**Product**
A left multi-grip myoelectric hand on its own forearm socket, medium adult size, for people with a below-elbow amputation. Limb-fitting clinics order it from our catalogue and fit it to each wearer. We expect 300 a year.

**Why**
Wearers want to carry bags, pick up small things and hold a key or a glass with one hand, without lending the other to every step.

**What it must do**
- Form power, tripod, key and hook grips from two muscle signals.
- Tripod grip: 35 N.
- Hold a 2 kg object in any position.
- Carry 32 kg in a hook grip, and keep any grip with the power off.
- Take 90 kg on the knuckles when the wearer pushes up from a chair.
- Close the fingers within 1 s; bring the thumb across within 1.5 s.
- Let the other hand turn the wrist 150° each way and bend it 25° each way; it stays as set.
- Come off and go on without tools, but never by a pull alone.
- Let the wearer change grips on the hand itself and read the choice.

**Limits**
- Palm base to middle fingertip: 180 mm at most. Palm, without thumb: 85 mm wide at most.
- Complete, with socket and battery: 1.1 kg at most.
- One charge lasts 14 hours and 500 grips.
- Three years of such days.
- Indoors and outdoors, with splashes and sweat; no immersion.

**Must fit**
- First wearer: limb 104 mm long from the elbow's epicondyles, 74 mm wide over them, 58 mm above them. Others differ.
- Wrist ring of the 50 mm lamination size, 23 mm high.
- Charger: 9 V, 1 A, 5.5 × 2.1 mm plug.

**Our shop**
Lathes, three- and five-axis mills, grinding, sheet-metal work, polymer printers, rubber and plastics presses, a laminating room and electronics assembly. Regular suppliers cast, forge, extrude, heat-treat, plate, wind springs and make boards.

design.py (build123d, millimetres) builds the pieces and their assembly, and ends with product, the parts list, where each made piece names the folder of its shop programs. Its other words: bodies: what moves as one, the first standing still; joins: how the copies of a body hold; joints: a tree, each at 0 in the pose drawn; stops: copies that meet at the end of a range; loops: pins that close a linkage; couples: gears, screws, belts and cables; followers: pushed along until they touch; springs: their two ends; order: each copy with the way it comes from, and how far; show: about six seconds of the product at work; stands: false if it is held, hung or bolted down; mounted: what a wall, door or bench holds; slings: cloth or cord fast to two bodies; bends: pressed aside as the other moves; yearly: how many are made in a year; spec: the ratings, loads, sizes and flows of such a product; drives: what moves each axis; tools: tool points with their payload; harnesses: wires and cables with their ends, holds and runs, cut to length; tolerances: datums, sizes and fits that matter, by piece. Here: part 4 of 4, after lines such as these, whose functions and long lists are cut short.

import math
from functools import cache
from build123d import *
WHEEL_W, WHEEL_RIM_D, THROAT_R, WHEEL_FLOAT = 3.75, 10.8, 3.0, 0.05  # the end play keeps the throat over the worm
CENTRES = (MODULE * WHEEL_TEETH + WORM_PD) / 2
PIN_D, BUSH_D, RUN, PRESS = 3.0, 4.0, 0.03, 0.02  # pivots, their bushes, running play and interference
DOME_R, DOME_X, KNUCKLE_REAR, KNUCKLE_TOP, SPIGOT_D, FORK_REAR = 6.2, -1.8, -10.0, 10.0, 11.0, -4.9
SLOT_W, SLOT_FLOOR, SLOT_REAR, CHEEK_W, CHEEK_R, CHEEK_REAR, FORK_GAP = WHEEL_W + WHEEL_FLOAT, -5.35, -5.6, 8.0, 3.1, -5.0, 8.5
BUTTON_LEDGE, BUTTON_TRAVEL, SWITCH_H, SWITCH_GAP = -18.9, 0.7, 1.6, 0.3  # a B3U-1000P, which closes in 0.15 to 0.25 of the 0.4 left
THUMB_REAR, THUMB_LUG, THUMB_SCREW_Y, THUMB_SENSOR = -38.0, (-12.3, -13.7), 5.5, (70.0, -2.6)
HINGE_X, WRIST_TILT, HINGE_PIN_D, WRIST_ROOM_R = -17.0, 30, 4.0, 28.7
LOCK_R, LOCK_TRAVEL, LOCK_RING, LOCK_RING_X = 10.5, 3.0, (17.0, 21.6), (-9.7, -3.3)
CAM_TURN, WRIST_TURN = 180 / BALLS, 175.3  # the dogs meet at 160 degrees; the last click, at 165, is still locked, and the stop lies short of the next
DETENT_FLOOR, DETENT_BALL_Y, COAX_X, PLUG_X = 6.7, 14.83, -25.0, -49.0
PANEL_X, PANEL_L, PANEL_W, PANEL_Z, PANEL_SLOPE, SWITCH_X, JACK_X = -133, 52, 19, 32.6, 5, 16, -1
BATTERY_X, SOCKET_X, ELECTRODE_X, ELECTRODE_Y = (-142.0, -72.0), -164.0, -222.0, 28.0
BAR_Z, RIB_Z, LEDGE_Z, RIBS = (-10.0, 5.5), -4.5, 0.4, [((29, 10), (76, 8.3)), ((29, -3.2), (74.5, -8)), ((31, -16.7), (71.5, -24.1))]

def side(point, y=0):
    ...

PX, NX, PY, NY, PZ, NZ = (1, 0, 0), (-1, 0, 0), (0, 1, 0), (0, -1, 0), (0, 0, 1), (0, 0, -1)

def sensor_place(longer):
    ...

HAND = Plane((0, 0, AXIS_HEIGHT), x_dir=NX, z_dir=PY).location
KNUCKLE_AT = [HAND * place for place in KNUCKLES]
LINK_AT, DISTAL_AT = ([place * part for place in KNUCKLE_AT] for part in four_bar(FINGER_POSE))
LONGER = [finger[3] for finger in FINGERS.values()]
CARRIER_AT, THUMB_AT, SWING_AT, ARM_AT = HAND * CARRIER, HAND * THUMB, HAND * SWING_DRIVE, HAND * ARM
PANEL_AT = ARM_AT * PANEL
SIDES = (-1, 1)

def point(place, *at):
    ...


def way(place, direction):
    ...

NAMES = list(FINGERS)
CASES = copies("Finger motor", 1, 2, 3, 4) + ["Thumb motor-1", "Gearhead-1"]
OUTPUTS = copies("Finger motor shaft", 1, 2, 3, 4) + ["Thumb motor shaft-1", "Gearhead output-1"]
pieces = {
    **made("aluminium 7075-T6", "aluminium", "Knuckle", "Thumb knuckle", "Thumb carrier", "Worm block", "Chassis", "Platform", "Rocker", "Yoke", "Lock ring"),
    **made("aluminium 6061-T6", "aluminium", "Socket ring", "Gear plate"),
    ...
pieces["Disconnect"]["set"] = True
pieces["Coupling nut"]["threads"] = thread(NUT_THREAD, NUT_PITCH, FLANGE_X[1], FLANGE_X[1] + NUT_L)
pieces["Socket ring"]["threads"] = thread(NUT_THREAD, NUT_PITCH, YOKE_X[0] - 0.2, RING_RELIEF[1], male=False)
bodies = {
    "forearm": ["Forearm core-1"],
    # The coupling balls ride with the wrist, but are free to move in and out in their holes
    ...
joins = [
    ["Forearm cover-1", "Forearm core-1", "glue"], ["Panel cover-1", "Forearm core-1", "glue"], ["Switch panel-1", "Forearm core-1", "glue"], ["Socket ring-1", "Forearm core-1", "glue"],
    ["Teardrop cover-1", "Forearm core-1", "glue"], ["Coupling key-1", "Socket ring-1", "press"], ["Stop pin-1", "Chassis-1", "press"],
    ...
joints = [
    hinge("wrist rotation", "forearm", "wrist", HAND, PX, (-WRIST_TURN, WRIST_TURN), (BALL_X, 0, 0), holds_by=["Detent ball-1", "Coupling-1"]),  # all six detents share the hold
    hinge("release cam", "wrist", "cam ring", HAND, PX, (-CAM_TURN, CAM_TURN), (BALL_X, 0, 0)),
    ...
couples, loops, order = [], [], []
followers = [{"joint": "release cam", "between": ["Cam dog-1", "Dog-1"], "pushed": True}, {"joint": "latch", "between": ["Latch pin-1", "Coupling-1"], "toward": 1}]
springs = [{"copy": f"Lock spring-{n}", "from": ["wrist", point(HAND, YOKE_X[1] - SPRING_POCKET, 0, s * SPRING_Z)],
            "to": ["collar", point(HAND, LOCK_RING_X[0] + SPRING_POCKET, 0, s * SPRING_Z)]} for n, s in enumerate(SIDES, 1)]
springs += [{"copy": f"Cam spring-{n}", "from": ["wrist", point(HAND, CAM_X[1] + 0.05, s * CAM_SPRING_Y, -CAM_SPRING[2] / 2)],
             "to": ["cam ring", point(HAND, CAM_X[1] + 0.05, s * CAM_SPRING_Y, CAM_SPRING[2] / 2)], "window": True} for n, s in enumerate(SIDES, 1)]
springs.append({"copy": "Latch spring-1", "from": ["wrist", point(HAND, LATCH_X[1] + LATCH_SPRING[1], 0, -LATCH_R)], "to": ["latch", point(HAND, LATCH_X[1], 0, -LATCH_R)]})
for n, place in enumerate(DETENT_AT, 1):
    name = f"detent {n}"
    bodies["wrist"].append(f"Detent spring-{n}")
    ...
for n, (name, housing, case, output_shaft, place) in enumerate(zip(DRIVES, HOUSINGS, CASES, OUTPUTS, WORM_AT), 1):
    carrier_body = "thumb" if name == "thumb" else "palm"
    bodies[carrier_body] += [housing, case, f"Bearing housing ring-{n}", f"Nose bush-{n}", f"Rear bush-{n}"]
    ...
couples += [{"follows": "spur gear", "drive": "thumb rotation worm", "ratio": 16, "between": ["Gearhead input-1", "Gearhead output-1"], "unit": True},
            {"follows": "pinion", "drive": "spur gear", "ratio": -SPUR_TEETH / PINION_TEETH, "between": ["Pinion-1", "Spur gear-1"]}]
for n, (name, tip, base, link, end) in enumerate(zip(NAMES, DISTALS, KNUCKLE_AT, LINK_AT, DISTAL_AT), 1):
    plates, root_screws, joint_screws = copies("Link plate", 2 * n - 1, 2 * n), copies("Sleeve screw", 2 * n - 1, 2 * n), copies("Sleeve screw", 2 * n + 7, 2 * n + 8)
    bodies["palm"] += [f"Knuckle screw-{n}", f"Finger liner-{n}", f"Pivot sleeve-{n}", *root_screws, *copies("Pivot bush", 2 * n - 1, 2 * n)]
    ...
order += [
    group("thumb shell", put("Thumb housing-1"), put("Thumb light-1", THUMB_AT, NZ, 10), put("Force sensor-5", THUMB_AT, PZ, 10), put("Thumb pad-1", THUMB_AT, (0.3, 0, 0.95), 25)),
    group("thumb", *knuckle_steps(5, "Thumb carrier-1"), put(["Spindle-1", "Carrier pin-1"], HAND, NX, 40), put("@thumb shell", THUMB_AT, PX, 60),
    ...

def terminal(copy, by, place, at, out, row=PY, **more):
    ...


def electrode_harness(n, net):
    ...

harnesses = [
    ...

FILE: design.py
    {"name": "Supply", "after": "Battery-1",
     "ends": {"pack": terminal("Battery-1", "Nano-Fit 2x2", ARM_AT, (BATTERY_X[0], -12, 0), NX), "wrist": terminal("Coaxial plug-1", "Nano-Fit 2", ARM_AT, (PLUG_X, 0, 0), NX),
              "switch": terminal("Power switch-1", "solder", PANEL_AT, (SWITCH_X, 0, -12), NZ, pitch=4), "jack": terminal("Charging socket-1", "solder", PANEL_AT, (JACK_X, 0, -13), NZ, pitch=3)},
     "holds": {"fork": {"at": point(ARM_AT, -140, -17, 15), "along": way(ARM_AT, PX)}},
     "runs": [["pack", 38, point(ARM_AT, -159, -16, 8), "fork", 135, point(ARM_AT, -100, -14, 13), point(ARM_AT, -76, 0, 13), "wrist"],
              ["fork", 45, point(ARM_AT, -132, -7, 12), "jack"], ["fork", 52, point(ARM_AT, -121, -8, 12), "switch"]],
     "wires": [["CELLS", "pack.1", "switch.1", "AWG22 silicone red", 2], ["VBAT", "switch.2", "wrist.1", "AWG22 silicone orange", 2], ["GND", "pack.2", "wrist.2", "AWG22 silicone black", 2],
               ["CHG", "jack.1", "pack.3", "AWG24 silicone yellow", 1], ["GND", "jack.2", "pack.4", "AWG24 silicone black", 1]]},
    electrode_harness(1, "OPEN"), electrode_harness(2, "CLOSE"),
]

OPEN = {**dict.fromkeys(NAMES, 0), "thumb": 0}
product = {
    "name": "Multi-grip myoelectric hand with forearm socket",
    "yearly": 300,
    "pieces": pieces, "bodies": bodies, "joins": joins, "joints": joints, "loops": loops, "couples": couples,
    "stops": [{"joint": "collar", "at": 0, "between": ["Lock ring-1", "Wrist dome-1"]}, {"joint": "collar", "at": LOCK_TRAVEL, "between": ["Lock pin-1", "Yoke-1"]},
              {"joint": "button", "at": 0, "between": ["Back button-1", "Back cover-1"]}, {"joint": "button", "at": BUTTON_TRAVEL, "between": ["Back button-1", "Button board-1"]},
              *({"joint": "wrist flexion", "at": s * WRIST_TILT, "between": ["Rocker-1", "Lock pin-1"]} for s in SIDES),
              *({"joint": "wrist rotation", "at": s * WRIST_TURN, "between": ["Cam dog-1", "Disconnect-1"]} for s in SIDES),  # the dog has pushed it to its slot's end
              *({"joint": "release cam", "at": s * CAM_TURN, "between": ["Cam dog-1", "Disconnect-1"]} for s in SIDES)],
    "followers": followers, "springs": springs,
    "slings": [["Bellows-1", "palm", "thumb"]],  # it unfolds between the two, and is never taut within the travel
    "bends": [["Bellows-1", "Thumb carrier-1"], *([f"Return pad-{n}", "Back button-1"] for n in (1, 2))],
    # 4.6 mN m per ampere x ratio x 0.8 for the gearhead (0.75 with three stages, 0.72 with the spur pair) x 0.42 for the worm.
    # Rated is at 0.33 A, peak at each bridge's limit, speed at 7.4 V. The middles of index and middle pads lie at levers of 78 and 86 mm:
    # a tripod grip of 35 N there, and of 32 N toward the tips.
    "drives": [*({"joint": name, "by": [case, out], "rated": 0.39, "peak": 1.42, "speed": 117} for name, case, out in zip(NAMES, CASES, OUTPUTS)),
               {"joint": "thumb", "by": [CASES[4], OUTPUTS[4]], "rated": 0.55, "peak": 1.67, "speed": 78},
               {"joint": "thumb rotation", "by": ["Rotation motor-1", "Rotation motor shaft-1"], "rated": 0.59, "peak": 1.08, "speed": 69}],
    "tools": [*({"on": f"Tip pad-{n}", "at": point(place, 21 + longer, 0, 4.8), "payload_kg": 0.4} for n, (place, longer) in enumerate(zip(DISTAL_AT, LONGER), 1)),
              {"on": "Thumb pad-1", "at": point(THUMB_AT, 70, 0, 0), "payload_kg": 0.4}],  # a 2 kg object among five digits
    # The slot's walls and the wheel's faces centre the throat on the worm.
    "tolerances": {**{name: {"features": [{"at": [-CHEEK_R, s * SLOT_W / 2, -2], "place": 0.02} for s in SIDES]} for name in ("Knuckle", "Thumb knuckle")},
                   "Worm wheel": {"features": [{"at": [WHEEL_W / 2, -PIN_D, 0], "place": 0.005}]}},
    "harnesses": harnesses,
    "order": order,

    "show": [{"move": {"thumb rotation": 50, "wrist rotation": -60, "collar": LOCK_TRAVEL}, "seconds": 1},
             {"move": {"index": 42, "middle": 40, "ring": 66, "little": 68, "thumb": 41, "wrist flexion": -WRIST_TILT}, "seconds": 1.2},  # tripod grip
             {"move": {**OPEN, "wrist flexion": 0}, "seconds": 1},
             {"move": {**dict.fromkeys(NAMES, 66), "index": 45, "thumb rotation": -10, "collar": 0}, "seconds": 1},
             {"move": {"thumb": 73}, "seconds": 0.9},  # key grip
             {"move": {**OPEN, "thumb rotation": 0, "wrist rotation": 0}, "seconds": 1.2}],
    "stands": False, "mounted": ["Inner socket-1"],
    "spec": {"grams": 920, "volts": 7.4,  # hand about 570; socket, battery and coupling estimated at 350
             "loads": [*({"on": f"Knuckle-{n}", "newtons": 221, "way": way(place, NX), "at": point(place, DOME_X + DOME_R, 0, -CENTRES)} for n, place in ((1, KNUCKLE_AT[0]), (4, KNUCKLE_AT[3]))),  # 90 kg on four knuckles; the overhanging two stand for all
                       {"on": "Chassis-1", "newtons": 314, "way": way(HAND, PX), "at": point(KNUCKLE_AT[1], KNUCKLE_REAR, 0, BAR_Z[1])},  # 32 kg in the hook grip
                       {"joint": "middle", "newton_metres": 3.2},  # its share of the hook load, on a 19 mm handle
                       {"on": "Distal long-1", "newtons": 17, "way": way(DISTAL_AT[1], NZ), "at": point(DISTAL_AT[1] * sensor_place(LONGER[1]))},  # tripod grip
                       {"on": "Thumb housing-1", "newtons": 35, "way": way(THUMB_AT, NZ), "at": point(THUMB_AT * side(THUMB_SENSOR))}]},
}
